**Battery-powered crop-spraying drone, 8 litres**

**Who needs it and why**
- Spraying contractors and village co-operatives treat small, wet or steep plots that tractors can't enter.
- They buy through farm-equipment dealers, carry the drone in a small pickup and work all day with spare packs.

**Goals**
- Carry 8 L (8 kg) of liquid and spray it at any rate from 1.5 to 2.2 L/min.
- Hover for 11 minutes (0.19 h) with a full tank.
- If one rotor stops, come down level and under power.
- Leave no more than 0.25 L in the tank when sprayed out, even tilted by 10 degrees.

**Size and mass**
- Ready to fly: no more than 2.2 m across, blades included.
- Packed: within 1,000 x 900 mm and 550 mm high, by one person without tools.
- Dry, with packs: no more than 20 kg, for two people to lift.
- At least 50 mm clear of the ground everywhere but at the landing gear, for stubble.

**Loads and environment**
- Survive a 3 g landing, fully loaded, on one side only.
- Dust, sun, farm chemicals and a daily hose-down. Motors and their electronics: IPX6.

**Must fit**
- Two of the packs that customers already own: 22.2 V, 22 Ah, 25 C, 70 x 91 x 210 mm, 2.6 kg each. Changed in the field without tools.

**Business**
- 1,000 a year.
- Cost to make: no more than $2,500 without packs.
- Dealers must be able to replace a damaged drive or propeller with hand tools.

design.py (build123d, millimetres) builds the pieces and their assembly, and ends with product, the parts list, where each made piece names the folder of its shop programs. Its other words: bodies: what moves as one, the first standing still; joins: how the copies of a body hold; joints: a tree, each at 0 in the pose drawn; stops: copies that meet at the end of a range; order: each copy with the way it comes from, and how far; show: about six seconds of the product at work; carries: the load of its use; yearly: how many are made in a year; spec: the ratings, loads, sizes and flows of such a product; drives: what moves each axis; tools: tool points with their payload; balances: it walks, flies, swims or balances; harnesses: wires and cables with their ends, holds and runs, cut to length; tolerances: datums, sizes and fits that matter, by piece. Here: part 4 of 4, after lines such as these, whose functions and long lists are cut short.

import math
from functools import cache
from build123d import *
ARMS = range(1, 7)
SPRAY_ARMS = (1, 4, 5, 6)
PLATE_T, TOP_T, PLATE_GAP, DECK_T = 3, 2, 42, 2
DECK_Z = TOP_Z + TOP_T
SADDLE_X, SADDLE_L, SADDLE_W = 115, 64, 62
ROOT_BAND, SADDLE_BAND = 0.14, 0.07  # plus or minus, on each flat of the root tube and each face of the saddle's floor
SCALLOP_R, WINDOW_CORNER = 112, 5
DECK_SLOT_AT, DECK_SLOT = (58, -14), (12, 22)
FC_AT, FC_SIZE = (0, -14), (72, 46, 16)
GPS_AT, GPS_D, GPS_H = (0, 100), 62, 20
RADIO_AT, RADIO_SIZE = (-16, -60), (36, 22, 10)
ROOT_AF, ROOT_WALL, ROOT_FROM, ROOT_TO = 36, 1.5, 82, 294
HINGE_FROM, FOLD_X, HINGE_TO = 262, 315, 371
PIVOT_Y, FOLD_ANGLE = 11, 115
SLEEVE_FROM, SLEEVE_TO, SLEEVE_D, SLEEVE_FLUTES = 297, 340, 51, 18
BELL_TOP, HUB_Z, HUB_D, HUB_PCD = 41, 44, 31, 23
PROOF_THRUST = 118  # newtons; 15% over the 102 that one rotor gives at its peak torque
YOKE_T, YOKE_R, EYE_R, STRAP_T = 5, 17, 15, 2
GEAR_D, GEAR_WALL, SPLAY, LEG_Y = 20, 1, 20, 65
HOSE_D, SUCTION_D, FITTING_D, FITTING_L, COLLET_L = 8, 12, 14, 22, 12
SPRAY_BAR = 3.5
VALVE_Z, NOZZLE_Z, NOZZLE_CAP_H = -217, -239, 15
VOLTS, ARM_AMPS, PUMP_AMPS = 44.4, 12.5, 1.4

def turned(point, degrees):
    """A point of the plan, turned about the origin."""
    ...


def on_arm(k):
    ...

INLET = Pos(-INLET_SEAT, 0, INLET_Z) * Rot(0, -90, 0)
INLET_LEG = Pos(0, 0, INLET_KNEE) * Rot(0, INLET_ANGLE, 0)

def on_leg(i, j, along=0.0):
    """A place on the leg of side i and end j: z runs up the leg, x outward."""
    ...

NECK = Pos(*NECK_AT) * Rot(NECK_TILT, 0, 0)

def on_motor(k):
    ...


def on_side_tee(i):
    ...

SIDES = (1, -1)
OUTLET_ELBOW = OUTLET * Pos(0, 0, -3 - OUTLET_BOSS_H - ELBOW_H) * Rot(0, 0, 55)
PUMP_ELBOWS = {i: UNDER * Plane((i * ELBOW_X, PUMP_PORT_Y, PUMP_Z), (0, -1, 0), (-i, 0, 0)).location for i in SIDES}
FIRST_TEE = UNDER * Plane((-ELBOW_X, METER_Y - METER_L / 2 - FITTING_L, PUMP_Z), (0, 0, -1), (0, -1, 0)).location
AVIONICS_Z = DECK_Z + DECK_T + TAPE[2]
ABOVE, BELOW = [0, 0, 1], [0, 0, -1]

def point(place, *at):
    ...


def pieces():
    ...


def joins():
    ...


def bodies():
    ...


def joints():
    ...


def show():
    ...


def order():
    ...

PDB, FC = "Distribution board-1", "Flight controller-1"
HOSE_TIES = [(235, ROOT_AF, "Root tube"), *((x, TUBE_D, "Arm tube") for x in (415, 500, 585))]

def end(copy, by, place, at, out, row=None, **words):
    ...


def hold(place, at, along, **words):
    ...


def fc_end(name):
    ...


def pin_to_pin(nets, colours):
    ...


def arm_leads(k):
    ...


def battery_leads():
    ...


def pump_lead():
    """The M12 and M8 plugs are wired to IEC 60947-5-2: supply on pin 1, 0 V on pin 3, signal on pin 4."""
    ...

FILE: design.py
def avionics_leads():
    module, last = "Power module-1", "Radio receiver-1"
    gps = end("Satellite receiver-1", "JST GH 4", Pos(*GPS_AT, AVIONICS_Z), (-GPS_D / 2, 0, FC_SIZE[2] / 2), (-1, 0, 0), (0, 1, 0))
    radio = end(last, "JST GH 5", Pos(*RADIO_AT, AVIONICS_Z), (-RADIO_SIZE[0] / 2, 0, RADIO_SIZE[2] / 2), (-1, 0, 0), (0, 1, 0))
    return [
        {"name": "Module feed", "after": "Board screw-8",
         "ends": {"a": {"board": PDB, "ref": "J3", "keyed": "reaches only its own socket"}, "b": {"board": module, "ref": "J1", "out": [0, 1, 0]}},
         "runs": [["a", 80, "b"]], "wires": [["GND", "a.1", "b.1", "AWG20 silicone black", 0.15], ["VAUX", "a.2", "b.2", "AWG20 silicone red", 0.15]]},
        {"name": "Avionics feed", "after": last, "ends": {"a": {"board": module, "ref": "J2"}, "b": fc_end("power")},
         "runs": [["a", 125, [10, -SCALLOP_R, AVIONICS_Z + 1], "b"]], "wires": pin_to_pin(["+5V", "+5V", "VSENSE", "GND"], ["red", "red", "yellow", "black"])},
        {"name": "Output lead", "after": "@roof", "ends": {"a": {"board": PDB, "ref": "J2"}, "b": {**fc_end("outputs"), "after": last}},
         "runs": [["a", 75, [*DECK_SLOT_AT, DECK_Z], "b"]],
         "wires": pin_to_pin([*(f"PWM{k}" for k in ARMS), "PUMP", "FLOW", "+5V", "SGND"], [*["white"] * 6, "blue", "yellow", "red", "black"])},
        {"name": "Satellite lead", "after": last, "ends": {"a": fc_end("satellite"), "b": gps}, "runs": [{"via": ["a", 135, "b"], "cover": "twisted"}],
         "wires": pin_to_pin(["+5V", "CAN_H", "CAN_L", "GND"], ["red", "yellow", "green", "black"])},
        {"name": "Radio lead", "after": last, "ends": {"a": fc_end("radio"), "b": radio}, "runs": [["a", 50, "b"]],
         "wires": pin_to_pin(["+5V", "SBUS", "UPLINK", "DOWNLINK", "GND"], ["red", "white", "yellow", "green", "black"])},
    ]


def hose(name, a, b, run, holds=None, d=HOSE_D):
    return {"name": name, "after": "Mount screw-8", "ends": {"a": a, "b": b}, "holds": holds or {}, "runs": [["a", *run, "b"]],
            "cables": [{"kind": f"black PU hose {d} mm", "d": d, "from": "a", "to": "b"}]}


def mouth(copy, place, way, length=FITTING_L):
    """A hose ends at its fitting's mouth, without the length that the collet grips"""
    return end(copy, "fitting", place, [length * w for w in way], way)


def hoses():
    listed = [
        hose("Suction hose", mouth("Suction elbow-1", OUTLET_ELBOW, (1, 0, 0)), mouth("Suction elbow-2", PUMP_ELBOWS[1], (1, 0, 0)), [122], d=SUCTION_D),
    ]
    for n, i in enumerate(SIDES, 1):
        tie = hold(on_leg(i, -1, 195), (0, i * (GEAR_D + HOSE_D) / 2, 0), ABOVE, tie=f"Leg-{2 * n - 1}")
        listed.append(hose(f"Riser hose {n}", mouth("Hose tee-3", FIRST_TEE, (0, i, 0)), mouth(f"Hose tee-{n}", on_side_tee(i), BELOW), [285 if i > 0 else 180, "tie", 138], {"tie": tie}))
    for n, k in enumerate(SPRAY_ARMS, 1):
        i, j = (1 if k in (1, 6) else -1), (1 if k in (1, 4) else -1)
        ties = {f"tie {m}": hold(on_arm(k), (x, 0, -(size + HOSE_D) / 2), (1, 0, 0), tie=f"{piece}-{k}")
                for m, (x, size, piece) in enumerate(HOSE_TIES, 1)}
        sag = point(on_arm(k), FOLD_X, 0, -SLEEVE_D / 2 - 2 * HOSE_D)
        listed.append(hose(f"Arm hose {n}", mouth(f"Hose tee-{SIDES.index(i) + 1}", on_side_tee(i), (0, j, 0)),
                           mouth(f"Inlet fitting-{n}", on_motor(k) * INLET * INLET_LEG, ABOVE), [120 if j > 0 else 155, "tie 1", 188, sag, "tie 2", 85, "tie 3", 85, "tie 4", 87], ties))
    return listed


def flows():
    """The passages that the hoses link: tank, pump, flow meter and the nozzles."""
    inside = FITTING_L - 2
    ways = [
        (point(NECK, 0, 0, -10), point(OUTLET_ELBOW, inside, 0, 0), 0),
        (point(PUMP_ELBOWS[1], inside, 0, 0), point(FIRST_TEE, 0, inside, 0), SPRAY_BAR),
        *((point(on_motor(k) * INLET * INLET_LEG, 0, 0, inside), point(on_motor(k), 0, 0, NOZZLE_Z - 12), SPRAY_BAR) for k in SPRAY_ARMS),
    ]
    return [{"of": "water", "bar": bar, "in": a, "out": b} for a, b, bar in ways]


def tolerances():
    """The sizes that set the saddles' grip on a root tube."""
    x = SADDLE_X + SADDLE_L / 4
    flats = [[x, *turned((0, -ROOT_AF / 2), angle)] for angle in range(0, 360, 45)]
    floor = [[x, 0, -size / 2] for size in (PLATE_GAP, ROOT_AF)]
    return {piece: {"datums": faces[:1], "features": [{"at": at, "place": band} for at in faces]}
            for piece, faces, band in (("Root tube", flats, ROOT_BAND), ("Arm saddle", floor, SADDLE_BAND))}


def harnesses():
    return [*(lead for k in ARMS for lead in arm_leads(k)), *battery_leads(), pump_lead(), *avionics_leads(), *hoses()]


product = {
    "name": "Crop-spraying hexacopter, 8 L",
    "yearly": 1000,
    "pieces": pieces(),
    "bodies": bodies(),
    "joins": joins(),
    "joints": joints(),
    "stops": [{"joint": f"fold {k}", "at": angle, "between": [f"Outer hinge-{k}", f"Inner hinge-{k}"]} for k in ARMS for angle in (0, FOLD_ANGLE)],
    "drives": [
        *({"joint": f"rotor {k}", "by": [f"Stator-{k}", f"Magnet ring-{k}"], "rated": 1.25, "peak": 2.64, "speed": 5973 * 6} for k in ARMS),
        {"joint": "pump", "by": ["Pump-1", "Pump rotor-1"], "rated": 0.13, "peak": 0.25, "speed": 3500 * 6},
    ],
    "tools": [{"on": "Tank-1", "at": [0, -10, 205], "payload_kg": 8}],
    "balances": True,
    "carries": [{"on": ["Tank-1"], "newtons": 80}],
    "tolerances": tolerances(),
    "harnesses": harnesses(),
    "order": order(),
    "show": show(),
    "spec": {"grams": 16900, "size": [None, None, 500], "volts": VOLTS, "watts": 3400, "run_hours": 0.19, "flows": flows(),
             "loads": [{"on": "Hub yoke-1", "newtons": PROOF_THRUST, "way": ABOVE, "at": point(on_motor(1), 0, 0, HUB_Z + YOKE_T)}]},
}
